**Kick-off memo: vacuum glass lifting cart**

A purchasing body for schools, clinics and council offices is preparing a framework tender. Its glazing crews need a hand-pushed cart that grips a pane by vacuum, lifts it and holds it in the opening while they fix it. Today they carry panes by hand or hire a crane. Plan for 150 carts a year.

**The work**
- Carry 300 kg of glass, with the pane's centre up to 4.0 m above the floor.
- Take a pane 1.6 m square from a rack that leans up to 15°, bring it upright and turn it to any angle in its own plane.
- Set glass against a wall: no part of the cart may stand ahead of the pane.
- Work without mains power. One person raises the full load with no more than 100 N at the hand. Electrics run on 12 V and last for 20 panes on one charge.

**Safety**
- The grip follows EN 13155 and holds twice the load. Neither the loss of one vacuum supply nor a flat battery may drop the pane, and one careless touch may not release it.
- If the lifting gear fails, the load must not fall.

**Getting there**
- With the gripping head off, the cart passes a doorway 0.9 m wide and 2.0 m high.
- Without glass it weighs no more than 500 kg, for the sake of older floors. Any ballast comes in pieces of 20 kg or less.
- Taken apart for a van, no piece is longer than 2.0 m.

**Upkeep**
- It works in site dust and showers. The buyer's own workshops will repair it for ten years, so wear parts such as bearings and wheels should come from general trade.

**Cost**
- The tender price should stay near EUR 14,000, which leaves about EUR 6,500 for making one cart. Processes and suppliers are open.

## Design

Distances marked y run toward the glass from the back of the fixed mast column.

## Standing up without feet under the window

**1. The governing case is 300 kg at full height.** The pane's middle lies at y = 727. About 145 kg of head, carriage and moving columns rises with it.

**2. Ballast behind, not outriggers in front.** Feet ahead of the glass would balance it easily, but they would meet the wall. Nine steel weights stand in a box over the rear castors instead. With the front castors trailing, the wheels touch the floor at y = 410. The pane then tips with 300 × 0.317 = 95 kg m, and the weights alone resist with 144 × 0.815 = 117 kg m. Each weight is 190 × 55 × 195 mm, or 16 kg.

**3. The front castors sit on a T-shaped member that slides.** It has three holes, 100 mm apart. One hole out, with the castors locked leading, the wheels end at y = 700. The pad faces are at 714.5, so the glass still arrives first. It must be set before a pane is picked up.

## Four metres up, under a two-metre door

**4. Four nested columns.** Each is 1580 mm long and three of them rise 1150 mm each, so with the carriage at its top the hub goes from 1.0 to 4.45 m. Three columns could reach 4.0 m if they were about 1815 mm long, but the mast would then pass the doorway with some 20 mm to spare. Four give 1743 mm.

**5. One aluminium profile for every stage.** All four columns and the carriage are cut from the same 6061-T6 extrusion, about 1,000 m a year, so the cost aim can bear its die. The same section in steel would add about 100 kg, much of it high up.

**6. Rollers on rockers.** At full lift two columns overlap by 430 mm and their rocker pivots are 334 mm apart. The load's moment there is about 2.5 kN m, so 2.5 / 0.334 = 7.5 kN falls on two rockers. Each rocker shares its part between two acetal rollers. Acetal buttons take side loads.

## Raising it by hand

**7. One rope and a worm winch.** An electric hoist would need a far larger battery and would strain the cost aim. A 6 mm rope runs through all the stages and pulls with (300 + 145) × 9.81 = 4.4 kN. It breaks at 25 kN.

**8. The worm holds the load.** It has 36:1 reduction and a lead angle of 4.8°. A bronze friction disc and a ratchet back it up if vibration makes it creep. On the outermost rope layer, at 58 mm radius, the worm needs 4.4 kN × 58 / 36 = 7 N m without friction. At about 45% efficiency that is 16 N m, or 78 N on a 200 mm crank.

**9. Three stubs give three speeds.** Worm and crank turn 1:1, 2.5:1 or 6:1, so a column rises about 8, 21 or 50 mm a turn. The slow stub is for full load, the others for light panes and the empty head. Their 12 mm hexagons also take a socket in a drill.

**10. A brake on each moving stage.** In a fall, a knurled roller climbs an 8° ramp and pinches a rib of the column behind. The wedge force stays inside the brake's steel block, not in the thin column walls.

## Holding and turning the pane

**11. Tilt by a hydraulic cylinder with a hand pump.** At 20°, the worst angle, pane and head pull on the tilt pin with about 830 N m. At a lever of 60 mm the cylinder must pull about 13.8 kN, and it is rated for 19.6 kN. Its hand pump has a 7 mm plunger and tilts the head about 1.1° a stroke; with a 10 mm one the lever would need about 150 N. A throttle slows the way down. A plunger locks the head upright and at 20°; between them the closed cylinder holds it.

**12. A stop pin ends the tilt at 20°.** There the lower corner of a 1.6 m pane, 1.13 m from the hub, still passes about 70 mm ahead of the front column. Much further and it would strike the mast.

**13. Rotation on two 6207 bearings, 53 mm apart between centres.** With the pane overhung by 118 mm, the front one carries about 10.6 kN against a static rating of 15.3 kN. Side by side, 17 mm apart, it would see over 23 kN. A plunger locks every 45°.

**14. Six pads on two circuits.** At 0.7 bar below the air a pad of about 280 mm effective diameter pulls 4.3 kN. An upright pane hangs by friction: three pads at 0.5 hold 6.4 kN in a straight pull, and twice the load is 5.9 kN. Each circuit therefore has its own pump and reservoir, and pads on both sides of the hub.

**15. Release takes two actions.** The valves latch, so they stay put without power. To vent, the operator holds a sprung selector over and presses a button.

**16. Pumps and battery turn with the head.** Only a coiled lead runs to the pendant on the winch, so no rotary air joint is needed. The lead allows half a turn each way. Hoses are 8 mm. Covers overlap the lips of their trays and shed rain.

## Making

- **Chassis, box, winch frame:** S235 tube and plate, sawn or laser-cut, welded in jigs and painted. No press tools at 150 a year.
- **Adapter, hanger, yoke, pad frame:** the same methods, mostly in S355.
- **Columns and carriage:** extruded, sawn, routed at the ends, drilled in a jig, anodised.
- **Rollers, buttons, sheaves, pins:** turned.
- **Gear case:** milled from plate in one set-up, so the shaft seats agree.
- **Worm, gears, brake blocks:** hardened steel.
- **Pad seals:** moulded EPDM, the other piece that earns a tool.
- **Bought:** castors, wheels, bearings, worm wheel, rope, cylinder, pumps, valves, battery, fittings.

## Assembly and service

1. Weld and paint the frames; fit castors, T member and rear legs.
2. Fit rockers and stops to the columns, and sheave blocks and brakes to the moving stages.
3. Slide each stage into the one behind from its foot, then screw on the lower stops.
4. Bolt the mast to the chassis; add cap and braces.
5. Build the winch on the mast and the gearbox on the winch; reeve the rope and bolt on the handle.
6. Pin on the box and load the weights.
7. Pin the adapter into the carriage, bolt on the hanger, hang the finished head, connect the cylinder.

Legs come off by plungers, the T member by wing screws, the box by clips. A new rope is drawn in by the old one. A tube on the mast keeps the manual and load chart.

## Check against the brief

- **300 kg:** to be tested with a proof load; the calculations above allow it for rope, spindle bearings and tilt cylinder. The columns' stress and bend at full height must be worked out first.
- **Pane centre at 4.0 m:** met, 4.45 m.
- **Rack lean 15°:** the head tilts 20° with a 1.6 m pane. Met for racks that hold its lower edge more than about 0.31 m above the floor; missed for lower ones, where the pane can meet the T member. To ask the buyer: can such racks stand on blocks?
- **Any angle in its plane:** turning met, half a turn each way; holding missed between the 45° locks, where the pane is held by hand. A spindle brake, its torque still to be worked out, must take over.
- **Nothing ahead of the glass:** met with the T member home or one hole out. One hole out leaves 14 mm, or 8 mm with the sprung pads pressed fully back. The last hole is only for work clear of a wall.
- **100 N at the hand:** not shown yet for the lift: 78 N calculated on the slow stub, but up to five of the eight sheaves turn while a column rises, and 2% lost at each makes that up to about 86 N; the guide rollers' drag, still to be worked out, comes on top. If the sum passes 100 N, the crank must be longer. For the tilt pump, 150 × (7 / 10)² = 74 N at full load, at twice the strokes of a 10 mm plunger; both to be tested.
- **12 V:** met; a 9 V battery only backs up the alarm. **20 panes a charge:** to be tested; the 6 Ah battery should run both pumps for over an hour.
- **EN 13155 and twice the load:** six pads hold 12.9 kN against 5.9 kN on clean, dry glass; to be tested. Wet glass is not covered. Pane and pads must be wiped dry under cover before gripping; a proof load under spray must show that the lips then keep water off the studs.
- **One circuit lost:** the three pads left should hold the pane itself; to be tested. Twice the load is missed here: the middle of these pads lies 190 mm off the hub, so the pane also tries to turn, and that uses up more than the small margin of 6.4 over 5.9 kN. Eight pads, four a circuit in opposite pairs about the hub, must give 4 × 4.3 × 0.5 = 8.6 kN, for a heavier head.
- **Flat battery:** the latching valves stay as they are; how long the vacuum then lasts is to be tested. **Careless touch:** met by the two-action release.
- **Failed lifting gear:** brakes fitted; drop test to be done.
- **Doorway:** met, 756 × 1743 mm with the castors straight and the carriage lowered.
- **500 kg:** to be checked again. The budget is 375 kg; a piece-by-piece estimate gives about 430 kg, without the two added pads and their frame, the brake, the interlock and any ballast they call for.
- **Ballast pieces:** met, 16 kg. **Longest piece:** met, mast unit about 1.67 m.
- **Dust and showers:** to be tested; the mast tracks are open to grit, so each stage needs wipers ahead of its rollers.
- **Repair from general trade:** met for bearings, castors, rope and fittings; missed for guide rollers, wear buttons, friction disc, pad seals and worm wheel, which are made to order like the profile. To ask the buyer: will you stock these for ten years?
- **Price:** not costed; the parts list must be priced against the EUR 6,500 before release. The shared profile, hand drive and laser-cut weldments serve it.

Limits that stay open:
- **Stability is narrow.** With 300 kg at full height I estimate tipping at about 2.5° forward with the castors trailing, 6° with the T member one hole out and the castors leading, and 5° sideways. High lifts need level floors and still air. Only the load chart, not an interlock, enforces the T member's setting. One must end the lift at the front column's stroke unless the T member is out and the castors are locked leading; a tilt test must show whether 5° sideways needs side feet.
- **A pane must cover all the pads,** about 1.33 × 1.22 m with six, since pads cannot be shut off singly. Eight must still fit on a pane 1.6 m square.
- **The head does not tilt back,** and a large tilted pane cannot be lowered past the T member. Nor can the head right a pane that the loaded mast leans forward; if that bend proves too large for fitting, the tilt must reach past upright.

## To do next

The model that follows doesn't have the two added pads, the spindle brake, the interlock or the track wipers yet. All four steps hold up the cart's release.

1. Work out the places and frame of the eight pads, the brake's torque and the interlock's mechanism, and draw them in with the wipers.
2. Work out the columns' stress and bend and the guide rollers' drag, redo the weight, tipping, rope and cylinder sums, count the mast's forward bend in the tipping, and price the parts list.
3. Put both questions to the buyer.
4. Build one cart and do the tests named above.

design.py (build123d, millimetres) builds the pieces and their assembly, and ends with product, the parts list, where each made piece names the folder of its shop programs. Its other words: bodies: what moves as one, the first standing still; joins: how the copies of a body hold; joints: a tree, each at 0 in the pose drawn; stops: copies that meet at the end of a range; loops: pins that close a linkage; couples: gears, screws, belts and cables; followers: pushed along until they touch; rolls: how it runs on the floor; springs: their two ends; cables: drawn only; order: each copy with the way it comes from, and how far; show: about six seconds of the product at work; along: threaded on before the wire is fixed; carries: the load of its use; yearly: how many are made in a year; spec: the ratings, loads, sizes and flows of such a product; drives: what moves each axis; tools: tool points with their payload. Part 1 of 6:

FILE: design.py
"""Vacuum glass lifting cart: counterweighted castor base, four-column rope mast, worm winch with three-speed gearbox, six-pad head."""

import math
from functools import cache

from build123d import *


# Chassis. x runs across, y toward the glass; y = 0 is the back of the fixed column.
SOCKET, SOCKET_WALL, TONGUE, END_PLATE_T = 60, 4, 50, 2
TONGUE_PLAY = (SOCKET - 2 * SOCKET_WALL - TONGUE) / 2
SOCKET_X, LOW_Z = 230, 220
HIGH_Z = LOW_Z + SOCKET
UNDER_Z, DECK_Z, TOP_Z = LOW_Z - SOCKET / 2, LOW_Z + SOCKET / 2, HIGH_Z + SOCKET / 2
MAST_PLATE_T, MAST_PLATE_TOP = 8, 485
CROSS_L, CROSS_Y = 640, -MAST_PLATE_T - SOCKET / 2
FRONT_SOCKET_L, REAR_SOCKET_L = 280, 197
UPPER_SOCKET_Y, UPPER_SOCKET_L, WING_SCREW_AT = -275, 620, 475
CROSS_PLUNGER_X, FRONT_PLUNGER_AT, REAR_PLUNGER_AT = 290, 74, 72
PLUNGER_BOSS_D, PLUNGER_BOSS_H, SCREW_BOSS_D, SCREW_BOSS_H = 40, 8, 32, 14
GUSSET_X, GUSSET_W, GUSSET_H, GUSSET_T = 70, 50, 225, 12  # they reach the top bolts
SMALL_CASTOR_AT = 235
TRANSPORT_Y, TRANSPORT_Z, TRANSPORT_D, TRANSPORT_W, TRANSPORT_HUB, TRANSPORT_COUNT = -222, 150, 160, 54, 64, 5
AXLE_D, AXLE_LUG_W, AXLE_LUG_H, AXLE_LUG_T = 20, 40, 80, 6
FORK_PLAY = 0.5  # a side, between a welded fork and what goes into it; shims to suit fill it
TRANSPORT_AXLE_L, TRANSPORT_PITCH = 2 * (SOCKET_X - SOCKET / 2 - AXLE_LUG_T - FORK_PLAY), TRANSPORT_HUB + 0.5
BUFFER_D, BUFFER_H, BUFFER_AT = 25, 15, (244, 259)

# Legs and castors
T_BEAM_L, T_BEAM_W, T_BEAM_Y, T_ARM_L = 750, 80, 455, 600
# The T member is drawn home. It is set before a pane is picked up: with the front castors braked, the empty cart is drawn back on the greased arms.
# To lift over 100 kg past the front column's stroke it stands one hole out, with its castors locked leading, and still ends behind the pad faces
T_HOLES, T_STEP = 3, 100
T_BEAM_Z = HIGH_Z - TONGUE_PLAY
CASTOR_X, CASTOR_PLATE, CASTOR_HOLES, CASTOR_PLATE_T, CASTOR_TOP_T = 320, (110, 140), (80, 105), 10, 5
LEG_Y, LEG_L, TONGUE_L, TONGUE_IN = -268, 194, 240, 60
POST_Y, POST_D, POST_FOOT_D, POST_FOOT_H, POST_H, POST_THREAD = -415, 20, 45, 33, 108, 18
FRONT_CASTOR = dict(d=200, w=50, h=T_BEAM_Z - TONGUE / 2 - CASTOR_PLATE_T, trail=45, race=86)
REAR_CASTOR = dict(d=125, w=34, h=UNDER_Z - POST_FOOT_H, trail=45, race=72)
SMALL_CASTOR = dict(d=75, w=25, h=100, trail=24, race=48)
REAR_SWIVEL = 25
PLUNGER_M, PLUNGER_PITCH, PLUNGER_THREAD, PLUNGER_HEX, PLUNGER_PIN, PLUNGER_TRAVEL = 20, 1.5, 12, 8, 12, 10
INDEX_HOLE, CLIP_WIRE, CLIP_L, CLIP_HOLE = 12.7, 4, 78, 4.5  # R-clip DIN 11024

# Weight box and weights
BOX_BEAM = (100, 30, 3)
BOX_FLOOR_Z = DECK_Z + BOX_BEAM[1]
BOX_W, BOX_H, BOX_SIDE_T, BOX_FLOOR_T = 406, 135, 5, 4
BOX_FRONT, BOX_REAR, BOX_TOP_FRONT, BOX_LEAN, BOX_LIP = 80, -124, 162, 14, 52  # from the posts
BOX_RAIL, BOX_RAIL_WALL, BOX_BAR_T = 30, 2, 8
WEIGHT_L, WEIGHT_T, WEIGHT_H, WEIGHT_EDGE, WEIGHT_GAP, WEIGHT_ROW_Y = 190, 55, 195, 3, 1, -378
WEIGHT_HANDLE_D, WEIGHT_HANDLE_SPAN, WEIGHT_HANDLE_H, WEIGHT_HANDLE_IN, WEIGHT_HANDLE_R = 10, 130, 64, 12, 16

# Mast profile
COLUMN_L, COLUMN_Z, COLUMN_PITCH, COLUMN_W, COLUMN_BACK_W, BACK_PLATE_W = 1580, 155, 57, 200, 170, 164
COLUMN_WALL, COLUMN_LIP, TRACK_W, GROOVE_X, LEDGE_X, FRONT_LIP_X = 6, 5, 38, 70, 78, 87
RIB_X, RIB_T, RIB_Y, RIB_CUT = -25, 6, 39, 175  # the rail of the fall brake, cut back under the top sheave
SHOULDER_Y = COLUMN_LIP + TRACK_W
COLUMN_DEPTH = SHOULDER_Y + COLUMN_PITCH - 1
CHANNEL_X = COLUMN_W / 2 - COLUMN_WALL
FLUTES_X = (-66, -22, 22, 66)
MAST_TOP = COLUMN_Z + COLUMN_L
STAGE_TRAVEL, CARRIAGE_TRAVEL, CARRIAGE_L = 1150, 1025, 435
HEAD_TRAVEL = 360  # of the carriage, down to a screwed stop that keeps the lowest pad off the floor; it comes off for work with forks
RAISED = 580
MAST_BOLT_X, MAST_PLATE_BOLTS_Z = 52, (174, 275, 470)
CLINCH_HOLE = 10.5

# Guides, sheaves, stops and fall brakes inside the mast
ROLLER_D, ROLLER_W, ROLLER_BORE, ROLLER_RECESS = TRACK_W - 0.6, 15, 16, (22, 3)  # acetal, turned to suit the narrowest track of each batch of profile
STUD_D, STUD_M, STUD_PITCH, STUD_THREAD, STUD_RELIEF = ROLLER_BORE - 0.15, 10, 1, 7.5, (8.4, 1.5)  # the roller runs greased on its stud
ROCKER_SPAN, ROCKER_W, ROCKER_T, ROCKER_EYE = 58, 22, 8, 36  # two rollers share 3.8 kN at the rated load and full height, and press their track with 91 MPa
ROCKER_BORE, ROCKER_SINK, DRIVER_SLOT = 28, (32, 2.3), (3, 1.2)
PIVOT_HOLE, PIVOT_SPIGOT_L, PIVOT_M, PIVOT_RELIEF, PIVOT_L = 14, COLUMN_WALL - 0.5, 12, (9.4, 3), 20
LIP_CUT_X, LIP_CUT_L = GROOVE_X + ROCKER_T - 1, 100  # the back lips are cut away beside a column's own rollers
ROCKER_END, BUTTON_END, BUTTON_D, BUTTON_PEG, BUTTON_PLAY = 48, 112, 20, 8, 0.5
BUTTON_SHIM = 1.6  # left out or doubled to suit the width of the profile
UPPER_GUIDE_Y = COLUMN_PITCH + COLUMN_LIP + TRACK_W / 2
LOWER_GUIDE_Y = COLUMN_DEPTH - COLUMN_LIP - TRACK_W / 2 - COLUMN_PITCH
ROCKER_OFFSET = UPPER_GUIDE_Y - COLUMN_PITCH - LOWER_GUIDE_Y  # a rocker's eye lies in the middle of its own column's track, its rollers in the other's
ROPE_D, ROPE_GROOVE, GROOVE_FLARE, SHEAVE_D, SHEAVE_PITCH_D, SHEAVE_W, SHEAVE_SKEW = 6, 6.5, 45, 100, 92, 16, 18
SHEAVE_PIN_D, SHEAVE_PIN_L, NEEDLE_D, NEEDLE_W = 20, 32, 26, 16  # needle bearing HK2016 on an h6 pin, packed with grease
SHEAVE_BORE, SHEAVE_PIN_HOLE = NEEDLE_D - 0.03, SHEAVE_PIN_D - 0.03  # R6
FALL_X = SHEAVE_PITCH_D / 2 * math.cos(math.radians(SHEAVE_SKEW))
BLOCK_W, BLOCK_DEPTH, SLOT_W, SLOT_L, SLOT_R = 40, 45, SHEAVE_W + 2, 108, 6.5
FOOT_SHEAVE_Y, FOOT_SHEAVE_Z = COLUMN_WALL / 2, 76
TOP_SHEAVE_Y, TOP_SHEAVE_Z = FOOT_SHEAVE_Y + COLUMN_PITCH / 2, COLUMN_L - 115
NOTCH_W, NOTCH_H, NOTCH_R = 82, 142, 7
BRAKE_XS, BRAKE_DEPTH, BRAKE_H = (-39, 21), 30, 86
BRAKE_SCREWS = [(x, z) for x in (-10, 10) for z in (12, 76)]
JAW_GAP, JAW_SLOT, JAW_DEPTH, JAW_LEAD = 0.8, 10, 13.5, (2, 6)
JAW_X = RIB_X - RIB_T / 2 - JAW_GAP
BRAKE_ROLLER_D, BRAKE_ROLLER_W, BRAKE_PLAY, BRAKE_GAP, BRAKE_ANGLE, BRAKE_TRAVEL = 20, 12, 0.4, 1, 8, 20
BRAKE_ROLLER_AT = (RIB_X + RIB_T / 2 + BRAKE_GAP + BRAKE_ROLLER_D / 2, 40)
BRAKE_PLUG_L, BRAKE_PRELOAD = 6, 20
BRAKE_CHEEK_T, BRAKE_CHEEK_H, BRAKE_CHEEK_SCREWS = 2, 60, ((10, 32), (10, 62))
FOOT_BLOCK_L, FOOT_SCREW_SEAT = NOTCH_H + BRAKE_H + 2, (14, 9)
CARRIAGE_BLOCK_L, CARRIAGE_BLOCK_T, CARRIAGE_SLOT, CARRIAGE_SCREWS_Z = 2 * FOOT_SHEAVE_Z, 25, SHEAVE_W + 1, (11, 141)
STOP_H, STOP_PAD_T, STOP_SCREW_X = 40, 5, 10
STAGE_STOP_Z, CARRIAGE_STOP_Z, HEAD_STOP_Z = NOTCH_H + BRAKE_H + STAGE_TRAVEL, CARRIAGE_BLOCK_L + BRAKE_H + CARRIAGE_TRAVEL, CARRIAGE_TRAVEL - HEAD_TRAVEL
STOP_PLATE_T, STOP_PLATE_REAR, STOP_PLATE_SCREW_Y = 10, -3, 10
TOP_BLOCK_BELOW, TOP_BLOCK_ABOVE, TOP_SCREWS = TOP_SHEAVE_Z - STAGE_STOP_Z - STOP_PAD_T, 64, ((-10, -40), (-10, 40))
TOP_DOWEL_D, TOP_DOWEL_L, TOP_DOWEL_Z = 12, 20, -66  # with the screws it bears more than twice the rope's breaking load
ANCHOR_Y, ANCHOR_Z, THIMBLE_T, THIMBLE_L = 8, -68, 9, 58

# Fittings on the fixed column
CAP_T, CAP_REAR, CAP_FRONT, CAP_CHEEK_T, CAP_CHEEK_W = 8, -68, 50, 8, 60
HEAD_SHEAVE_Z = MAST_TOP - SHEAVE_D / 2 - 2  # the cap keeps the rope in its groove
HEAD_NOTCH_X, HEAD_NOTCH_W, HEAD_NOTCH_H = -41, 42, 113
CAP_EAR_W, CAP_EAR_T, CAP_EAR_Y, CAP_EAR_Z = 28, 5, 40, 1712
CAP_BOLTS_X, CAP_BOLT_Z, CAP_TAB_W, CAP_TAB_H = (8, 48), 1696, 70, 55
CARRY_BAR_D, CARRY_BAR_L, CARRY_BAR_Y = 22, 140, -50
RACK_SLEEVE_D, RACK_SLEEVE_WALL = 12, 1.5  # keeps the bolt from crushing the rack
RACK_Z, RACK_L, RACK_TUBE, RACK_ARM_L = (635, 917), 550, (20, 20, 2), 150
RACK_BOLT_X = (RACK_L - RACK_TUBE[0]) / 2
CANISTER_D, CANISTER_L, CANISTER_Z, CANISTER_REACH, CANISTER_TURN, BAND_T = 50, 315, 615, 48, 38, 1.5  # holds the manual and the load chart
BRACE_D, BRACE_WALL, BRACE_L, BRACE_END, BRACE_FLAT = 25, 2, 772, 17, 52
BRACE_Z, BRACE_LEAN, BRACE_SPLAY = 1087, 17, 37
BRACKET_T, BRACKET_H, BRACKET_HALF, BRACKET_EAR, BRACKET_HOLE_AT = 5, 50, 78, 52, 34
SPOOL_D, SPOOL_CORE, SPOOL_BORE, SPOOL_W, SPOOL_FLANGE, SPOOL_Y, SPOOL_Z = 120, 84, 12.2, 89, 5, -90, 800
SPOOL_ARM_X, SPOOL_ARM_H, SPOOL_BOLTS_X = -50, 30, (-8, 22)
REEL_D, REEL_W, REEL_Z = 124, 26, 416
HOLD_DOWN_D, HOLD_DOWN_L, HOLD_DOWN_R, HOLD_DOWN_HOOK, HOLD_DOWN_Y, HOLD_DOWN_Z, STOW_Z = 8, 510, 10, 25, 17, 1150, 1640
PEG_Z, PEG_D, PEG_BORE, PEG_L, PEG_FOOT_D, PEG_FOOT_H = 390, 11.8, 8.5, HOLD_DOWN_D + 0.7, 22, 2  # on the carriage
HOLD_DOWN_STAND = COLUMN_W / 2 + PEG_FOOT_H - GROOVE_X

# Push handle
HANDLE_BOX, HANDLE_BOX_H, HANDLE_Z = (150, 250, 5), 146, 1216
HANDLE_PLATE_T, HANDLE_PLATE_H, HANDLE_BOLT_Z = 6, 204, 89
HANDLE_PIVOT_Y, HANDLE_DROOP, HANDLE_LOCK_R, HANDLE_REACH = -288, 32, 55, 212
HANDLE_ARM, HANDLE_ARM_END, EAR_T, EAR_L, EAR_H = (60, 40, 3), 20, 6, 106, 96
EAR_INSIDE = HANDLE_ARM[0] + 2 * FORK_PLAY
HANDLE_BAR_L, LOADING_D, LOADING_W, LOADING_HUB, LOADING_X, COLLAR_W, GRIP_L = 470, 150, 45, 50, 92, 12, 108

# Worm winch
WINCH_PLATE_T, WINCH_PLATE_Z, WINCH_PLATE_H, WINCH_BOLT_Z = 8, 1478, 268, 119
WINCH_INSIDE, WINCH_SIDE_T, WINCH_BOTTOM, WINCH_TOP, WINCH_REAR, WINCH_SIDE_R = 132, 6, 1380, 1586, -258, 100
WORM_X, WORM_Z, DRUM_Y = 26, 1438, -160
WORM_MODULE, WORM_PITCH_D, WORM_L, WHEEL_TEETH, WHEEL_D, WHEEL_W, WORM_BACKLASH = 4, 48, 64, 36, 155, 24, 0.4
LEAD_ANGLE = math.degrees(math.asin(WORM_MODULE / WORM_PITCH_D))
WHEEL_PITCH_D = WHEEL_TEETH * WORM_MODULE / math.cos(math.radians(LEAD_ANGLE))
WORM_LEAD = math.pi * WHEEL_PITCH_D / WHEEL_TEETH
DRUM_Z = WORM_Z + (WORM_PITCH_D + WHEEL_PITCH_D) / 2
BUSH_BORE, BUSH_D, BUSH_L, JOURNAL_D, PIN_THREAD = 20, 23, 20, 19.95, 25  # wrapped bush ISO 3547
PIN_RELIEF_D, PIN_RELIEF_W = 13, 5  # thread relief DIN 76-B for M16
BEARER_T, BEARER_H, BEARER_BOLTS_Z, FRONT_BEARER_Y, REAR_BEARER_Y = 20, 90, (13, 45, 77), -61, -230
BEARER_SHIM, BEARER_HOLE = 1, 8.2  # a shim to suit fills the welded frame; holes drilled with the axle's set the centres
FRICTION_T, RATCHET_T, THRUST_H = 3, 8, 10  # load brake
RATCHET_D, RATCHET_ROOT_D, RATCHET_TEETH, PAWL_PIVOT, PAWL_SPRING_Z = 70, 58, 12, (-40, -42), 24
RATCHET_Y = FRONT_BEARER_Y - BEARER_T / 2 - THRUST_H
TANG_W, TANG_L, TANG_PLAY = 6, 9, 0.2
DRUM_CORE, DRUM_FLANGE_D, DRUM_FLANGE_T, DRUM_SPIGOT, DRUM_L = 70, 152, 5, 36, 131
DRUM_FLANGES_X = (-64, -28.5)  # five turns wide, centred under the head sheave: the rope leads in within 3.5 degrees
WHEEL_SCREW_R, WHEEL_SCREWS, KEEPER_R, KEEPER_SPAN, KEEPER_T, KEEPER_GAP = 27, 6, 49, 15, 6, 5
KEEPER_X = DRUM_FLANGES_X[1] + DRUM_FLANGE_T + KEEPER_GAP
WOUND_R, ROPE_HOLE_R, ROPE_HOLE_ANGLE = 48, 43, 40  # the rope leaves from the third of its five layers

# Gearbox; its depths run rearward from the face that lies on the winch
CASE_W, CASE_H, CASE_DEPTH, CASE_FLOOR, CASE_R, LID_T = 250, 336, 52, 12, 8, 8
POCKET_W, POCKET_H, POCKET_R = 222, 324, 12
CASE_Y = REAR_BEARER_Y - BEARER_T / 2
STUB_SPAN, CASE_CENTRE = 120, (60, 82)  # from the worm's axis
MODULE, PINION_TEETH, IDLER_TEETH, MIDDLE_TEETH, FAST_TEETH, GEAR_W, BACKLASH = 1.5, 18, 60, 45, 108, 16, 0.1  # 1:1, 2.5:1, 6:1
TO_PINION, TO_MIDDLE, TO_FAST = (MODULE * (IDLER_TEETH + z) / 2 for z in (PINION_TEETH, MIDDLE_TEETH, FAST_TEETH))
IDLER_X = (TO_PINION**2 - TO_MIDDLE**2 + STUB_SPAN**2) / (2 * STUB_SPAN)
IDLER_AT = (IDLER_X, math.sqrt(TO_PINION**2 - IDLER_X**2))
PINION_AT, MIDDLE_AT = (0, 0), (STUB_SPAN, 0)
FAST_AT = (STUB_SPAN / 2, IDLER_AT[1] + math.sqrt(TO_FAST**2 - (STUB_SPAN / 2 - IDLER_X) ** 2))
STUBS = (PINION_AT, MIDDLE_AT, FAST_AT)
SHAFT_D, BEARING_D, BEARING_W, SHOULDER_D, SEAL_D = 15, 32, 9, 20, 24  # bearing 6002, shaft seal 15 x 24 x 7
GEAR_AT, GEAR_HUB_D, GEAR_HUB_L, KEY_W, KEY_L, KEY_DEPTH = 14, 28, 24, 5, 20, 3  # key DIN 6885
KEYWAY_TO, BEARING_SEAT = SHAFT_D / 2 + 2.3, BEARING_D - 0.02  # N7
GUARD_AT, GUARD_D, GUARD_FLANGE_D, GUARD_L = 40, 32, 42, 65
HEX_AF, HEX_PLAY, HEX_AT, SHAFT_END, SHAFT_THREAD = 12, 0.1, 82, 104, 14  # the hexagon takes the crank, or a 12 mm socket in a drill
CASE_SCREWS = ((-36, -43), (-36, 17), (9, -43))
CASE_DOWELS, CASE_DOWEL_D, CASE_DOWEL_HOLE, CASE_DOWEL_L = ((-38, -13), (28, -29)), 6, 6.05, 20  # they centre the pinion on the worm
END_FLOAT = 0.3  # of each shaft between its bearings
LID_SCREW_X, LID_DOWEL_D, LID_DOWEL_HOLE = 118, 5, 5.05
LID_SCREWS = [(CASE_CENTRE[0] + x, CASE_CENTRE[1] + y) for x in (-LID_SCREW_X, LID_SCREW_X) for y in (-158, 0, 158)]
LID_DOWELS = [(CASE_CENTRE[0] + s * LID_SCREW_X, CASE_CENTRE[1] + s * 130) for s in (-1, 1)]
CRANK_R, CRANK_ROD, CRANK_BEND, CRANK_HUB_D, CRANK_HUB_L, CRANK_ARM_AT, CRANK_PIN_L, CRANK_GRIP_L = 200, 14, 22, 22, 75, 62, 118, 72
CRANK_HUB_BORE, CRANK_SOCKET_L, CRANK_GRIP_BORE, PUSH_ON_BORE = 14.5, 24, CRANK_ROD + 0.3, CRANK_ROD - 0.08
PENDANT = (75, 130, 58)
PENDANT_Y, PENDANT_Z = -148, 1433

# Adapter and hanger
ADAPTER_PIN_D, ADAPTER_PINS_Z, ADAPTER_PIN_Y = 16, (62, 225), LOWER_GUIDE_Y + COLUMN_PITCH  # on the carriage
ADAPTER_SHANK, ADAPTER_TUBE_D, ADAPTER_TUBE_L, ADAPTER_T = ADAPTER_PIN_D - 0.4, 30, 186, 8
CARRIAGE_Y, CARRIAGE_Z = 4 * COLUMN_PITCH, COLUMN_Z + RAISED + CARRIAGE_TRAVEL
HANGER, HANGER_WALL, HANGER_Y, HANGER_TOP, HANGER_CAP_T = 50, 5, 495, 2120, 20
ADAPTER_INSIDE = HANGER + 2 * FORK_PLAY
HANGER_BOLTS_Z, STEADY_Z, SHELF_Z, SHELF_T = (1708, 1758, 1895, 1945), 1822, 1790, 8
TILT_Z, FOOT_BELOW, FOOT_ABOVE = 1495, 28, 95
TILT_RANGE, TILT_STEP, INDEX_STEP = 90, 20, 45  # the bare head lies flat once its stop pin is out and its cross is turned a step, astride the mast
LATCH_R, LATCH_DROP, QUADRANT_R, QUADRANT_T, TILT_STOP_T = 65, 10, 85, 10, 12
STOP_PIN_D, STOP_PIN_L, STOP_PIN_OUT, STOP_PIN_R, STOP_PIN_PLAY, STOP_LOBE_L = 16, 94.5, 100, 36, 0.25, 30  # in slots of both cheeks, it ends the tilt at the latch's first step
EYE_T, EYE_Y, EYE_BOLTS_Z, EYE_W = 12, 515, (2205, 2262), 48
RING_R, RING_STRAIGHT = 28, 62
DAMPER_X, DAMPER_TOP, DAMPER_ARM, DAMPER_BARREL_L = -66, (531, 2095), (57, 20), 420
DAMPER_LUG_W, DAMPER_LUG_T, CLEVIS_D, CLEVIS_W, CLEVIS_THROAT = 42, 15, 36, 40, 36
CLEVIS_SLOT = DAMPER_LUG_T + 2 * FORK_PLAY
LEVER_AT, LEVER_L, LEVER_ARM, LEVER_SWING, TILT_PER_STROKE = (100, -12, 60), 330, 20, 35, 1.1  # hand pump on the damper, in front of the hanger
LEVER_OUT, LEVER_BACK = 25, 14  # the lever slants outward and rearward, and keeps the hand clear of the hanger and of all that turns with the head

# Yoke and spindle
HUB_Z = 1577
HOUSING_D, HOUSING_LIP, YOKE_D, YOKE_T, CHEEK_T, CHEEK_R, CHEEK_GAP = 90, 4, 200, 12, 12, 25, 0.5
HUB_BORE, HUB_BEARING_D, HUB_BEARING_W, HUB_SPACER_L, CIRCLIP_T, CIRCLIP_GROOVE_D, CIRCLIP_GROOVE_W = 35, 72, 17, 36, 2.5, 75, 2.65  # bearing 6207, circlip DIN 472
HUB_SEAT = HUB_BEARING_D - 0.02  # M7
SPINDLE_FLANGE_D, SPINDLE_FLANGE_T, SPINDLE_PILOT, SPINDLE_SCREW_R, SPINDLE_SCREWS, SPINDLE_THREAD = 88, 11, 44, 34, 6, 28
INDEX_R, DAMPER_SCREW_D, DAMPER_HOLE = 78, 16, 16.1
DAMPER_BAR_D, DAMPER_BAR_AT, DAMPER_BAR_PROUD = 28, (92, 6), 6  # ties the yoke's lug to both cheeks
YOKE_LUG_TOP, YOKE_LUG_UNDER, YOKE_LUG_FLARE = 76, -20, 35

# Pad frame
FRAME_Y, FRAME_W, RAIL, BEAM_L, ARM_REACH, HUB_PLATE_T = 632, 240, (25, 40, 3), 1140, 500, 10
RAIL_AT = (FRAME_W - RAIL[0]) / 2
YOKE_Y = FRAME_Y - HUB_PLATE_T - 1
HOUSING_L = YOKE_Y - HANGER_Y - HANGER / 2
BEARING_STACK = 2 * HUB_BEARING_W + HUB_SPACER_L
INNER_PAD, OUTER_PAD, ARM_PAD = 172, 510, 455
CARRIER_W, CARRIER_T, CARRIER_Y, PAD_SCREWS = 85, 6, 658, (56, 154)
PAD_SLEEVE_D, PAD_SLEEVE_FOOT, PAD_SLEEVE_BORE, PAD_SLEEVE_L, PAD_FLOAT = 14, 17.5, 8.5, 26, 6
PAD_D, PAD_PLATE_D, PAD_BOSS_D, PAD_T, PAD_RIM_T, PAD_PORT = 310, 270, 190, 20, 8, (70, 36)
SEAL_H, SEAL_LEAD, SEAL_BED, SEAL_LIP, SEAL_PORT = 15, 4, 4, 1, 10  # the lip leads the studs, and lies back level with them under about 20 N
SEAL_STUD_D, SEAL_STUD_PITCH, SEAL_STUD_RINGS = 16, 30, 4  # the vacuum bends a 4 mm lite over them with under 14 MPa
PAD_Y = CARRIER_Y + PAD_SLEEVE_L
PANE_Y = PAD_Y + PAD_T + SEAL_H - SEAL_LEAD - 0.5  # the vacuum lays the lips back and squeezes the studs by 0.5
END_HANDLE_D, END_HANDLE_OUT, END_HANDLE_TAPER, END_HANDLE_R, RAIL_CAP_T = 14, 118, 18, 24, 3
BOW_X, BOW_SPAN, BOW_H, BOW_D, BOW_R = -305, 150, 52, 16, 25
G14, G14_PITCH, G18, G18_PITCH, HOSE_D = 13.16, 1.337, 9.73, 0.907, 8  # pipe threads G1/4 and G1/8, ISO 228
PANE_W, PANE_H, PANE_Z, LITE_T, PANE_GAP, PANE_EDGE = 1780, 1750, 1522, 6, 12, 20

# Housings on the beam; their x points to the hub, their z rearward
HOUSING_X, COVER_L, COVER_W, COVER_H, COVER_T = 370, 410, 236, 59, 1.5
COVER_PLAY, TRAY_T, TRAY_LIP, TRAY_END_LIP, SHEET_R = 0.5, 2, 24, 16, 2  # the play is all round; the screws spring the cover's long walls onto the lips
TRAY_L, TRAY_W = (size - 2 * (COVER_T + COVER_PLAY) for size in (COVER_L, COVER_W))
TRAY_NUT_HOLE, STANDOFF_D, RIVET_NUT_D, RIVET_NUT_L = 5.4, 4.2, 7, 12
TRAY_SCREWS, COVER_SCREWS_X, COVER_SCREW_Z = (370, 210), (-150, 150), 15
GAUGE_AT, GAUGE_D, GAUGE_HOLE, LAMPS_AT, PANEL_HOLE, GLAND_Y, GLAND_Z = (158, 74), 50, 54, ((104, 74), (44, 74)), 16, -18, 30
WINDOW_AT, WINDOW, WINDOW_R = (84, 17), (60, 76), 10
MANIFOLD, MANIFOLD_Y, MANIFOLD_PORTS_Y, SWITCH_Y, MANIFOLD_SCREWS = (30, 120, 25), -25, (-5, 17, 39), 28, ((168, 5), (168, 52))
AIR_Z = TRAY_T + MANIFOLD[2] / 2
FILTER_AT, VALVE_AT, TANK_AT, PUMP_AT, BACKUP_AT, BATTERY_AT = (88, -80), (10, -80), (-118, -80), (0, -28), (-12, 50), (-118, 44)
FILTER_FEET, VALVE_FEET, TANK_FEET = ((-14, 18), (14, 18)), ((-12, 21), (12, 21)), ((-20, 32), (45, 32))
PUMP_FEET, BACKUP_FEET, FOOT_T = ((-30, -27), (30, 27)), ((0, -35), (0, 35)), 4
BATTERY, STRAP_W, STRAP_T, STRAP_FOOT, STRAP_SCREW_Y = (151, 94, 51), 30, 1.5, 19, 61
BOARD, BOARD_HOLES, STANDOFF_H = (130, 84, 1.6), (120, 74), 8
PLUGS = {"green": (56, 26), "yellow": (56, 14), "backup": (56, 2), "switch": (56, -10), "pump": (56, -23), "harness": (22, -34), "valve": (-15, -35), "pendant": (-36, -35)}

EDGE_BREAK = 0.3  # cut edges that a hand meets are chamfered by so much, tumbled, or dressed by hand with the welds; drawn square
PITCH = {3: 0.5, 4: 0.7, 5: 0.8, 6: 1, 8: 1.25, 10: 1.5, 12: 1.75, 16: 2, G14: G14_PITCH, G18: G18_PITCH}
CLEAR = {3: 3.4, 4: 4.5, 5: 5.5, 6: 6.6, 8: 9, 10: 11, 12: 13.5}
HEXAGON = {6: 10, 8: 13, 10: 16, 12: 18, 16: 24}
RIGHT, LEFT, FRONT, REAR, UP, DOWN = (Vector(v) for v in ((1, 0, 0), (-1, 0, 0), (0, 1, 0), (0, -1, 0), (0, 0, 1), (0, 0, -1)))
SIDES = (-1, 1)
CUT = Mode.SUBTRACT
ON_BASE = (Align.CENTER, Align.CENTER, Align.MIN)


# Features


def sin(angle):
    return math.sin(math.radians(angle))


def cos(angle):
    return math.cos(math.radians(angle))


def tan(angle):
    return math.tan(math.radians(angle))


def grid(across, along):
    return [(i * across / 2, j * along / 2) for i in SIDES for j in SIDES]


def ring_of(radius, count, start=0):
    return [(radius * cos(start + k * 360 / count), radius * sin(start + k * 360 / count)) for k in range(count)]


def at(point, axis=UP, turn=0):
    """A place whose z lies along the axis; its x is the product's x, or y if the axis runs across."""
    axis = Vector(axis).normalized()
    across = FRONT if abs(axis.X) > 0.7 else RIGHT
    return Plane(point, across - axis * across.dot(axis), axis).location * Rot(0, 0, turn)


def rod(d, start, end, on=Location(), mode=Mode.ADD):
    with Locations(on * Pos(0, 0, start)):
        Cylinder(d / 2, end - start, align=ON_BASE, mode=mode)


def brick(xs, ys, zs, mode=Mode.ADD):
    with Locations((min(xs), min(ys), min(zs))):
        Box(*(abs(b - a) for a, b in (xs, ys, zs)), align=Align.MIN, mode=mode)


def hexagon(flats, start, end, on=Location(), mode=Mode.ADD):
    with BuildSketch(Plane(on).offset(start)) as section:
        RegularPolygon(flats / 2, 6, major_radius=False)
    extrude(section.sketch, end - start, mode=mode)


def turned(*steps, on=Location(), mode=Mode.ADD):
    """Revolves an outline of (diameter, z) about z."""
    with BuildSketch(Plane(on * Plane.XZ.location)) as section:
        outline(*[(d / 2, z) for d, z in steps])
    revolve(section.sketch, Axis(on.position, Plane(on).z_dir), mode=mode)


def outline(*corners, mode=Mode.ADD):
    area = sum(a[0] * b[1] - b[0] * a[1] for a, b in zip(corners, corners[1:] + corners[:1]))
    Polygon(*(corners if area > 0 else corners[::-1]), align=None, mode=mode)


def circles(d, centres):
    with Locations(*centres):
        Circle(d / 2, mode=CUT)


def drilled(d, mouth, way, depth, blind=False):
    """A hole from its mouth; a blind one ends in the drill's point."""
    if blind:
        turned((0, 0), (d, 0), (d, depth), (0, depth + 0.3 * d), on=at(mouth, way), mode=CUT)
    else:
        rod(d, 0, depth, at(mouth, way), CUT)


def tap_drill(m):
    return round((m - PITCH[m]) * 20) / 20


def tapped(m, mouth, way, depth, pitches=3):
    """A blind thread, drilled some pitches deeper."""
    core, bottom = tap_drill(m), depth + pitches * PITCH[m]
    turned((0, 0), (m, 0), (m, depth), (core, depth), (core, bottom), (0, bottom + 0.3 * core), on=at(mouth, way), mode=CUT)


def box_section(w, h, wall):
    with BuildSketch() as section:
        RectangleRounded(w, h, 1.5 * wall)
        RectangleRounded(w - 2 * wall, h - 2 * wall, 0.5 * wall, mode=CUT)
    return section.sketch


def folded(corners, t, radius, plane=Plane.XY):
    """The edge of a bent strip whose middle runs through the corners."""
    with BuildSketch(plane) as section:
        with BuildLine():
            middle = FilletPolyline(*corners, radius=radius + t / 2)
        trace(middle.edges(), line_width=t)
    return section.sketch


def bent_rod(d, start, heading, *moves):
    """Sweeps a rod in the XY plane; a move is a straight length, or (angle, radius) to the left."""
    here = Vector(start)
    with BuildLine() as path:
        for move in moves:
            way = Vector(cos(heading), sin(heading))
            if isinstance(move, tuple):
                here, heading = JernArc(here, way, move[1], move[0]) @ 1, heading + move[0]
            else:
                here = Line(here, here + way * move) @ 1
    with BuildSketch(Plane(path.wire() @ 0, z_dir=path.wire() % 0)) as section:
        Circle(d / 2)
    sweep(section.sketch, path.wire())


def lug_outline(width, height, hole):
    """A lug with a round end about its hole, and its root at y = height."""
    with BuildSketch() as face:
        Circle(width / 2)
        Rectangle(width, height, align=(Align.CENTER, Align.MIN))
        Circle(hole / 2, mode=CUT)
    return face.sketch


def gear_outline(module, teeth, backlash, helix=0):
    """Involute teeth of 20 degrees, the first on +x."""
    pressure = math.atan(tan(20) / cos(helix))
    pitch = module * teeth / 2 / cos(helix)
    base, tip, root = pitch * math.cos(pressure), pitch + module, pitch - 1.25 * module
    start = max(base, root + 0.25 * module)

    def half(r):
        roll = math.acos(min(base / r, 1))
        return math.degrees(math.pi / 2 / teeth - backlash / 2 / pitch + math.tan(pressure) - pressure - math.tan(roll) + roll)

    def spot(r, angle):
        return r * cos(angle), r * sin(angle)

    flank = [start + (tip - start) * k / 4 for k in range(5)]
    foot = half(start) + math.degrees(0.15 * module / root)
    with BuildSketch() as face:
        with BuildLine():
            edges = []
            for k in range(teeth):
                a = k * 360 / teeth
                for s in SIDES:
                    edges += [Edge.make_spline([Vector(spot(r, a + s * half(r))) for r in flank]), Edge.make_line(spot(root, a + s * foot), spot(start, a + s * half(start)))]
                edges += [Edge.make_three_point_arc(spot(tip, a - half(tip)), spot(tip, a), spot(tip, a + half(tip))), Edge.make_line(spot(root, a + foot), spot(root, a + 360 / teeth - foot))]
            add(edges)
        make_face()
    return face.sketch


# Chassis


def make_cross_tube():
    with BuildPart() as tube:
        extrude(box_section(SOCKET, SOCKET, SOCKET_WALL), CROSS_L / 2, both=True)
        for s in SIDES:
            drilled(PLUNGER_M + 0.5, (-SOCKET / 2, 0, s * CROSS_PLUNGER_X), RIGHT, SOCKET_WALL)
    return tube.part


def make_front_socket():
    with BuildPart() as tube:
        extrude(box_section(SOCKET, SOCKET, SOCKET_WALL), FRONT_SOCKET_L)
        drilled(PLUNGER_M + 0.5, (SOCKET / 2, 0, FRONT_PLUNGER_AT), LEFT, SOCKET_WALL)
    return tube.part


def make_rear_socket():
    with BuildPart() as tube:
        extrude(box_section(SOCKET, SOCKET, SOCKET_WALL), REAR_SOCKET_L)
        drilled(PLUNGER_M + 0.5, (SOCKET / 2, 0, REAR_PLUNGER_AT), LEFT, SOCKET_WALL)
    return tube.part


def make_upper_socket():
    with BuildPart() as tube:
        extrude(box_section(SOCKET, SOCKET, SOCKET_WALL), UPPER_SOCKET_L)
        drilled(CLEAR[12], (0, -SOCKET / 2, WING_SCREW_AT), FRONT, SOCKET_WALL)
    return tube.part


def make_plunger_boss():
    with BuildPart() as boss:
        turned((PLUNGER_M, 0), (PLUNGER_BOSS_D, 0), (PLUNGER_BOSS_D, PLUNGER_BOSS_H - 1), (PLUNGER_BOSS_D - 2, PLUNGER_BOSS_H), (PLUNGER_M, PLUNGER_BOSS_H))
    return boss.part


def make_screw_boss():
    with BuildPart() as boss:
        turned((12, 0), (SCREW_BOSS_D, 0), (SCREW_BOSS_D, SCREW_BOSS_H - 3), (SCREW_BOSS_D - 6, SCREW_BOSS_H), (12, SCREW_BOSS_H))
    return boss.part


def make_mast_plate():
    with BuildPart() as plate:
        with BuildSketch():
            with Locations((0, -STOP_PLATE_T)):
                RectangleRounded(BACK_PLATE_W, MAST_PLATE_TOP - COLUMN_Z + STOP_PLATE_T, 4, align=(Align.CENTER, Align.MIN))
            circles(CLEAR[8], [(s * MAST_BOLT_X, z - COLUMN_Z) for s in SIDES for z in MAST_PLATE_BOLTS_Z])
            circles(8, [(0, REEL_Z - COLUMN_Z)])
        extrude(amount=MAST_PLATE_T)
    return plate.part


def make_mast_seat():
    """Carries the fixed column, and is the lower stop of the first stage"""
    with BuildPart() as plate:
        with BuildSketch():
            RectangleRounded(COLUMN_W, COLUMN_WALL + BLOCK_DEPTH, 4, align=(Align.CENTER, Align.MIN))
        extrude(amount=STOP_PLATE_T)
    return plate.part


def make_gusset():
    with BuildPart() as plate:
        with BuildSketch():
            outline((0, 0), (-GUSSET_W, 0), (-GUSSET_W, 12), (-12, GUSSET_H), (0, GUSSET_H))
        extrude(amount=GUSSET_T)
    return plate.part


def make_axle_lug():
    with BuildPart() as lug:
        extrude(lug_outline(AXLE_LUG_W, AXLE_LUG_H, CLEAR[10]), AXLE_LUG_T)
    return lug.part


def make_brace_lug():
    with BuildPart() as lug:
        extrude(lug_outline(42, BRACE_Z - BRACE_L * cos(BRACE_LEAN) - TOP_Z, CLEAR[10]), BRACKET_T)
    return lug.part


def make_transport_axle():
    with BuildPart() as axle:
        rod(AXLE_D, 0, TRANSPORT_AXLE_L)
        tapped(10, (0, 0, 0), UP, 22)
        tapped(10, (0, 0, TRANSPORT_AXLE_L), DOWN, 22)
    return axle.part


# Legs


def make_t_beam():
    with BuildPart() as tube:
        extrude(box_section(T_BEAM_W, TONGUE, SOCKET_WALL), T_BEAM_L / 2, both=True)
    return tube.part


def end_plate(w, h):
    """Closes a tube, and leaves half of its wall for the seam."""
    with BuildPart() as plate:
        with BuildSketch():
            RectangleRounded(w - SOCKET_WALL, h - SOCKET_WALL, SOCKET_WALL)
        extrude(amount=END_PLATE_T)
    return plate.part


def make_beam_end_plate():
    return end_plate(T_BEAM_W, TONGUE)


def make_leg_end_plate():
    return end_plate(SOCKET, SOCKET)


def make_t_arm():
    with BuildPart() as tube:
        extrude(box_section(TONGUE, TONGUE, SOCKET_WALL), T_ARM_L)
        for k in range(T_HOLES):  # they take the wing screw's dog point; the last is for work clear of a wall
            drilled(9, (0, TONGUE / 2, T_BEAM_Y - T_BEAM_W / 2 - UPPER_SOCKET_Y - WING_SCREW_AT + k * T_STEP), REAR, SOCKET_WALL)
    return tube.part


def make_castor_plate():
    with BuildPart() as plate:
        with BuildSketch():
            RectangleRounded(*CASTOR_PLATE, 10)
            circles(CLEAR[10], grid(*CASTOR_HOLES))
        extrude(amount=CASTOR_PLATE_T)
    return plate.part


def make_rear_leg():
    with BuildPart() as tube:
        extrude(box_section(SOCKET, SOCKET, SOCKET_WALL), LEG_L)
        drilled(POST_D + 0.2, (0, SOCKET / 2, LEG_Y - POST_Y), REAR, SOCKET)
    return tube.part


def make_leg_tongue():
    with BuildPart() as tube:
        extrude(box_section(TONGUE, TONGUE, SOCKET_WALL), TONGUE_L)
        drilled(INDEX_HOLE, (TONGUE / 2, TONGUE_PLAY, CROSS_Y - SOCKET / 2 - REAR_PLUNGER_AT - LEG_Y + TONGUE_IN), LEFT, TONGUE)
    return tube.part


def make_leg_post():
    """Takes the castor's stem below and locates the weight box above."""
    with BuildPart() as post:
        turned((0, -POST_FOOT_H), (POST_FOOT_D - 2, -POST_FOOT_H), (POST_FOOT_D, 1 - POST_FOOT_H), (POST_FOOT_D, 0), (POST_D, 0), (POST_D, POST_H - 3), (POST_D - 6, POST_H), (0, POST_H))
        tapped(12, (0, 0, -POST_FOOT_H), UP, POST_THREAD)
        drilled(CLIP_HOLE, (0, -POST_D / 2, SOCKET + BOX_BEAM[1] + CLIP_HOLE / 2), FRONT, POST_D)
    return post.part


# Weight box


def make_box_beam():
    with BuildPart() as tube:
        extrude(box_section(*BOX_BEAM), SOCKET_X + SOCKET / 2, both=True)
        for s in SIDES:
            drilled(POST_D + 0.5, (0, BOX_BEAM[1] / 2, s * SOCKET_X), REAR, BOX_BEAM[1])
    return tube.part


def make_box_floor():
    middle = BOX_FLOOR_T / 2
    corners = [(BOX_FRONT, middle), (BOX_REAR + middle, middle), (BOX_REAR + middle - BOX_LIP * sin(BOX_LEAN), middle + BOX_LIP * cos(BOX_LEAN))]
    with BuildPart() as floor:
        extrude(folded(corners, BOX_FLOOR_T, BOX_FLOOR_T, Plane.YZ), BOX_W / 2, both=True)
    return floor.part


def make_box_side():
    with BuildPart() as plate:
        with BuildSketch() as face:
            outline((BOX_FRONT + 3, 0), (BOX_TOP_FRONT, BOX_H), (BOX_REAR - 3 - BOX_H * tan(BOX_LEAN), BOX_H), (BOX_REAR - 3, 0))
            fillet(face.vertices(), 5)
        extrude(amount=BOX_SIDE_T)
    return plate.part


def make_box_rail():
    with BuildPart() as tube:
        extrude(box_section(BOX_RAIL, BOX_RAIL, BOX_RAIL_WALL), BOX_W / 2, both=True)
    return tube.part


def make_box_bar():
    with BuildPart() as bar:
        Box(BOX_BAR_T, BOX_RAIL, BOX_W)
    return bar.part


def make_weight():
    with BuildPart() as weight:
        with BuildSketch():
            RectangleRounded(WEIGHT_L, WEIGHT_T, WEIGHT_EDGE)
        extrude(amount=WEIGHT_H)
        for s in SIDES:
            drilled(WEIGHT_HANDLE_D + 0.2, (s * WEIGHT_HANDLE_SPAN / 2, 0, WEIGHT_H), DOWN, WEIGHT_HANDLE_IN, blind=True)
    return weight.part


def bow_moves(span, height, radius):
    return [height - radius, (90, radius), span - 2 * radius, (90, radius), height - radius]


WEIGHT_HANDLE_PATH = ((WEIGHT_HANDLE_SPAN / 2, -WEIGHT_HANDLE_IN), 90, *bow_moves(WEIGHT_HANDLE_SPAN, WEIGHT_HANDLE_H + WEIGHT_HANDLE_IN, WEIGHT_HANDLE_R))


def make_weight_handle():
    with BuildPart() as handle:
        bent_rod(WEIGHT_HANDLE_D, *WEIGHT_HANDLE_PATH)
    return handle.part


# Mast


@cache
def column_section():
    """The narrow back has a track on each side; the open front has two more, and takes the next column's back."""
    side, back, inner = COLUMN_W / 2, COLUMN_BACK_W / 2, GROOVE_X - COLUMN_WALL
    track = COLUMN_DEPTH - COLUMN_LIP
    half = [(back, 0), (back, COLUMN_LIP), (GROOVE_X, COLUMN_LIP), (GROOVE_X, SHOULDER_Y), (side, SHOULDER_Y), (side, COLUMN_DEPTH), (FRONT_LIP_X, COLUMN_DEPTH), (FRONT_LIP_X, track), (CHANNEL_X, track),
            (CHANNEL_X, track - TRACK_W), (LEDGE_X, track - TRACK_W), (LEDGE_X, SHOULDER_Y + COLUMN_WALL), (inner, SHOULDER_Y + COLUMN_WALL), (inner, COLUMN_WALL)]
    with BuildSketch() as section:
        outline(*half, *[(-x, y) for x, y in reversed(half)])
        with Locations((RIB_X, RIB_Y / 2)):
            Rectangle(RIB_T, RIB_Y)
        fillet([v for v in section.vertices() if abs(v.X) < side - 1], 1)
        fillet([v for v in section.vertices() if abs(v.X) > side - 1], 2.5)
        circles(4, [(x, -1) for x in FLUTES_X])
    return section.sketch


def web_holes(d, spots):
    for x, z in spots:
        drilled(d, (x, 0, z), FRONT, COLUMN_WALL)


def guide_holes(wall_x, y, sense, rocker_z, *buttons_z):
    """The pivots' holes are reamed in line."""
    drilled(PIVOT_HOLE, (wall_x, y + sense * ROCKER_OFFSET, rocker_z), LEFT, 2 * wall_x)
    for s in SIDES:
        for z in buttons_z:
            drilled(BUTTON_PEG, (s * wall_x, y, z), LEFT * s, COLUMN_WALL)


def upper_guide_holes(*buttons_z):
    guide_holes(COLUMN_W / 2, UPPER_GUIDE_Y, -1, COLUMN_L - ROCKER_END, *buttons_z)


def lower_guide_seats(end=0, inward=1):
    guide_holes(GROOVE_X, LOWER_GUIDE_Y, 1, end + inward * ROCKER_END, end + inward * BUTTON_END)
    for s in SIDES:
        notch(s * COLUMN_W / 2, end, COLUMN_W - 2 * LIP_CUT_X, LIP_CUT_L)


def brake_screws(brake_z):
    return [(x, brake_z + z) for x, z in BRAKE_SCREWS]


def stop_screws(stop_z, sense=1):
    """Sense 1 for a block above its pad, -1 for one below."""
    return [(s * STOP_SCREW_X, stop_z + sense * (STOP_PAD_T + STOP_H / 2)) for s in SIDES]


BOLT_ROWS_Z = (*MAST_PLATE_BOLTS_Z, *RACK_Z, BRACE_Z, *(HANDLE_Z + s * HANDLE_BOLT_Z for s in SIDES), *(WINCH_PLATE_Z + s * WINCH_BOLT_Z for s in SIDES))
CLINCH_NUTS = [(s * MAST_BOLT_X, z) for z in BOLT_ROWS_Z for s in SIDES] + [(x, SPOOL_Z) for x in SPOOL_BOLTS_X] + [(x, CAP_BOLT_Z) for x in CAP_BOLTS_X]


def notch(x, z, width, depth):
    with BuildSketch(Plane.XZ) as window:
        with Locations((x, z)):
            RectangleRounded(width, 2 * depth, NOTCH_R)
    extrude(window.sketch, -RIB_Y, mode=CUT)


def make_fixed_column():
    with BuildPart() as column:
        extrude(column_section(), COLUMN_L)
        notch(HEAD_NOTCH_X, COLUMN_L, HEAD_NOTCH_W, HEAD_NOTCH_H)
        upper_guide_holes(COLUMN_L - BUTTON_END)
        web_holes(CLEAR[8], stop_screws(STAGE_STOP_Z))
        web_holes(CLINCH_HOLE, [(x, z - COLUMN_Z) for x, z in CLINCH_NUTS])
        for z in (HOLD_DOWN_Z, STOW_Z):
            drilled(CLINCH_HOLE, (-GROOVE_X, HOLD_DOWN_Y, z - COLUMN_Z), RIGHT, COLUMN_WALL)
    return column.part


def moving_column(stop_holes, *buttons_z):
    with BuildPart() as column:
        extrude(column_section(), COLUMN_L)
        notch(0, 0, NOTCH_W, NOTCH_H)
        brick((RIB_X - RIB_T, RIB_X + RIB_T), (COLUMN_WALL, RIB_Y), (COLUMN_L - RIB_CUT, COLUMN_L), CUT)
        upper_guide_holes(*buttons_z)
        lower_guide_seats()
        web_holes(CLEAR[8], stop_holes + brake_screws(NOTCH_H) + [(x, TOP_SHEAVE_Z + z) for x, z in TOP_SCREWS])
        web_holes(TOP_DOWEL_D + 0.1, [(0, TOP_SHEAVE_Z + TOP_DOWEL_Z)])
    return column.part


def make_middle_column():
    return moving_column([], COLUMN_L - BUTTON_END)


def make_front_column():
    return moving_column(stop_screws(CARRIAGE_STOP_Z) + stop_screws(HEAD_STOP_Z, -1))

def make_carriage():
    with BuildPart() as carriage:
        extrude(column_section(), CARRIAGE_L)
        lower_guide_seats()
        lower_guide_seats(CARRIAGE_L, -1)
        web_holes(CLEAR[8], [(0, z) for z in CARRIAGE_SCREWS_Z] + brake_screws(CARRIAGE_BLOCK_L))
        web_holes(SHEAVE_PIN_D + 0.1, [(0, FOOT_SHEAVE_Z)])
        drilled(CLINCH_HOLE, (-COLUMN_W / 2, ADAPTER_PIN_Y, PEG_Z), RIGHT, COLUMN_WALL)
        for s in SIDES:
            for z in ADAPTER_PINS_Z:
                drilled(ADAPTER_PIN_D, (s * COLUMN_W / 2, ADAPTER_PIN_Y, z), LEFT * s, COLUMN_WALL)
    return carriage.part


ROCKER_ENDS = [(s * ROCKER_SPAN / 2, ROCKER_OFFSET) for s in SIDES]


def make_rocker():
    with BuildPart() as rocker:
        with BuildSketch():
            Circle(ROCKER_EYE / 2)
            with Locations((0, ROCKER_OFFSET)):
                SlotCenterToCenter(ROCKER_SPAN, ROCKER_W)
            circles(STUD_M, ROCKER_ENDS)
        extrude(amount=ROCKER_T)
        with Locations((0, 0, ROCKER_T)):
            CounterBoreHole(ROCKER_BORE / 2, ROCKER_SINK[0] / 2, ROCKER_SINK[1])
    return rocker.part


def make_rocker_pivot():
    """Its spigot takes the shear. Its nut, at 60 N m, draws the wide foot onto the wall with 30 kN, which keeps it shut at twice the rated load.
    The greased rocker swings on it, with 0.1 of end play under its head."""
    spigot, journal, head = PIVOT_HOLE - 0.04, ROCKER_BORE - 0.06, ROCKER_SINK[0] - 0.4
    relief, neck, top = -PIVOT_SPIGOT_L - PIVOT_RELIEF[1], ROCKER_T - ROCKER_SINK[1] + 0.1, ROCKER_T - 0.2
    with BuildPart() as pivot:
        turned((0, -PIVOT_L), (PIVOT_M - 2.4, -PIVOT_L), (PIVOT_M, 1.2 - PIVOT_L), (PIVOT_M, relief), (PIVOT_RELIEF[0], relief), (PIVOT_RELIEF[0], -PIVOT_SPIGOT_L),
               (spigot - 0.6, -PIVOT_SPIGOT_L), (spigot, 0.3 - PIVOT_SPIGOT_L), (spigot, 0), (journal - 0.6, 0), (journal, 0.3), (journal, neck), (head, neck),
               (head, top - 0.3), (head - 0.6, top), (0, top))
        with Locations((0, 0, top)):
            Box(DRIVER_SLOT[0], ROCKER_EYE, 2 * DRIVER_SLOT[1], mode=CUT)
    return pivot.part


def make_guide_roller():
    recess, hub = ROLLER_RECESS[0], ROLLER_W - ROLLER_RECESS[1]
    with BuildPart() as roller:
        turned((ROLLER_BORE, 0), (ROLLER_D - 1, 0), (ROLLER_D, 0.5), (ROLLER_D, ROLLER_W - 0.5), (ROLLER_D - 1, ROLLER_W), (recess, ROLLER_W), (recess, hub),
               (ROLLER_BORE + 0.8, hub), (ROLLER_BORE, hub - 0.4))
    return roller.part


def make_roller_stud():
    head, head_d, top = ROLLER_W - ROLLER_RECESS[1] + 0.3, ROLLER_RECESS[0] - 1, ROLLER_W - 0.5
    with BuildPart() as stud:
        turned((0, -STUD_THREAD), (STUD_M - 1.4, -STUD_THREAD), (STUD_M, 0.7 - STUD_THREAD), (STUD_M, -STUD_RELIEF[1]), (STUD_RELIEF[0], -STUD_RELIEF[1]), (STUD_RELIEF[0], 0),
               (STUD_D - 0.6, 0), (STUD_D, 0.3), (STUD_D, head), (head_d, head), (head_d, top - 0.5), (head_d - 1, top), (0, top))
        with Locations((0, 0, top)):
            Box(DRIVER_SLOT[0], ROLLER_D, 2 * DRIVER_SLOT[1], mode=CUT)
    return stud.part


def make_wear_button():
    reach, peg, end = CHANNEL_X - GROOVE_X - BUTTON_PLAY - BUTTON_SHIM, BUTTON_PEG + 0.1, -COLUMN_WALL - BUTTON_SHIM
    with BuildPart() as button:
        turned((0, end), (peg - 1, end), (peg, end + 0.5), (peg, 0), (BUTTON_D, 0), (BUTTON_D, reach - 1), (BUTTON_D - 2, reach), (0, reach))
    return button.part


def make_sheave():
    r, lean = ROPE_GROOVE / 2, GROOVE_FLARE / 2
    mouth = r / cos(lean) + ROPE_GROOVE * tan(lean)
    with BuildPart() as sheave:
        with BuildSketch(Plane.XZ):
            outline((SHEAVE_BORE / 2, 0.5 - SHEAVE_W / 2), (SHEAVE_BORE / 2 + 0.5, -SHEAVE_W / 2), (SHEAVE_D / 2 - 1, -SHEAVE_W / 2), (SHEAVE_D / 2, 1 - SHEAVE_W / 2),
                    (SHEAVE_D / 2, SHEAVE_W / 2 - 1), (SHEAVE_D / 2 - 1, SHEAVE_W / 2), (SHEAVE_BORE / 2 + 0.5, SHEAVE_W / 2), (SHEAVE_BORE / 2, SHEAVE_W / 2 - 0.5))
            with Locations(((SHEAVE_PITCH_D - ROPE_D) / 2 + r, 0)):
                Circle(r, mode=CUT)
                outline((-r * sin(lean), -r * cos(lean)), (ROPE_GROOVE, -mouth), (ROPE_GROOVE, mouth), (-r * sin(lean), r * cos(lean)), mode=CUT)
        revolve(axis=Axis.Z)
    return sheave.part


def sheave_pocket(skew):
    """The slot closes round the sheave's rim and keeps the rope in its groove."""
    with BuildSketch(Plane.YZ.rotated((0, 0, skew))) as slot:
        RectangleRounded(SLOT_W, SLOT_L, SLOT_R)
    extrude(slot.sketch, BLOCK_W, both=True, mode=CUT)
    rod(SHEAVE_PIN_HOLE, -BLOCK_W, BLOCK_W, Rot(0, 0, skew) * at((0, 0, 0), FRONT), CUT)


def make_foot_block():
    half = BLOCK_W / 2
    with BuildPart() as block:
        brick((-half, half), (-half, half), (-FOOT_SHEAVE_Z, FOOT_BLOCK_L - FOOT_SHEAVE_Z))
        brick((-half, half), (-half, FOOT_SHEAVE_Y), (NOTCH_H - FOOT_SHEAVE_Z, FOOT_BLOCK_L), CUT)  # the step bears under the column's web
        sheave_pocket(SHEAVE_SKEW)
        for x, z in brake_screws(NOTCH_H - FOOT_SHEAVE_Z):  # the screws pass through the web into the brake
            drilled(CLEAR[8], (x, half, z), REAR, half)
            drilled(FOOT_SCREW_SEAT[0], (x, half, z), REAR, FOOT_SCREW_SEAT[1])
        for s in SIDES:
            tapped(6, (s * STOP_SCREW_X, STOP_PLATE_SCREW_Y - FOOT_SHEAVE_Y, -FOOT_SHEAVE_Z), UP, 13)
    return block.part


def make_top_block():
    back = COLUMN_WALL - TOP_SHEAVE_Y
    with BuildPart() as block:
        brick((-BLOCK_W / 2, BLOCK_W / 2), (back, back + BLOCK_DEPTH), (-TOP_BLOCK_BELOW, TOP_BLOCK_ABOVE))
        sheave_pocket(-SHEAVE_SKEW)
        for x, z in TOP_SCREWS:
            drilled(8, (x, back, z), FRONT, -back)
        drilled(TOP_DOWEL_D, (0, back, TOP_DOWEL_Z), FRONT, TOP_DOWEL_L - COLUMN_WALL + 1, blind=True)
        tapped(12, (BLOCK_W / 2, ANCHOR_Y, ANCHOR_Z), LEFT, 22)
    return block.part


def make_carriage_block():
    """Lies on the back of the carriage, whose web closes the slot and carries the other end of the pin."""
    with BuildPart() as block:
        brick((-BLOCK_W / 2, BLOCK_W / 2), (-CARRIAGE_BLOCK_T, 0), (-CARRIAGE_BLOCK_L / 2, CARRIAGE_BLOCK_L / 2))
        brick((-BLOCK_W, BLOCK_W), (-CARRIAGE_SLOT, 0), (-SLOT_L / 2, SLOT_L / 2), CUT)
        drilled(SHEAVE_PIN_HOLE, (0, 0, 0), REAR, CARRIAGE_BLOCK_T)
        for z in CARRIAGE_SCREWS_Z:
            tapped(8, (0, 0, z - FOOT_SHEAVE_Z), REAR, 17)
    return block.part


def make_stop_block():
    with BuildPart() as block:
        Box(BLOCK_W, BLOCK_DEPTH, STOP_H, align=ON_BASE)
        for s in SIDES:
            tapped(8, (s * STOP_SCREW_X, -BLOCK_DEPTH / 2, STOP_H / 2), FRONT, 17)
    return block.part


def make_stop_pad():
    with BuildPart() as pad:
        with BuildSketch():
            RectangleRounded(BLOCK_W, BLOCK_DEPTH - 1, 2)
        extrude(amount=STOP_PAD_T)
    return pad.part


def make_stop_plate():
    with BuildPart() as plate:
        with BuildSketch():
            with Locations((0, STOP_PLATE_REAR)):
                RectangleRounded(BLOCK_W, COLUMN_WALL + BLOCK_DEPTH - STOP_PLATE_REAR, 3, align=(Align.CENTER, Align.MIN))
            circles(CLEAR[6], [(s * STOP_SCREW_X, STOP_PLATE_SCREW_Y) for s in SIDES])
        extrude(amount=STOP_PLATE_T)
    return plate.part
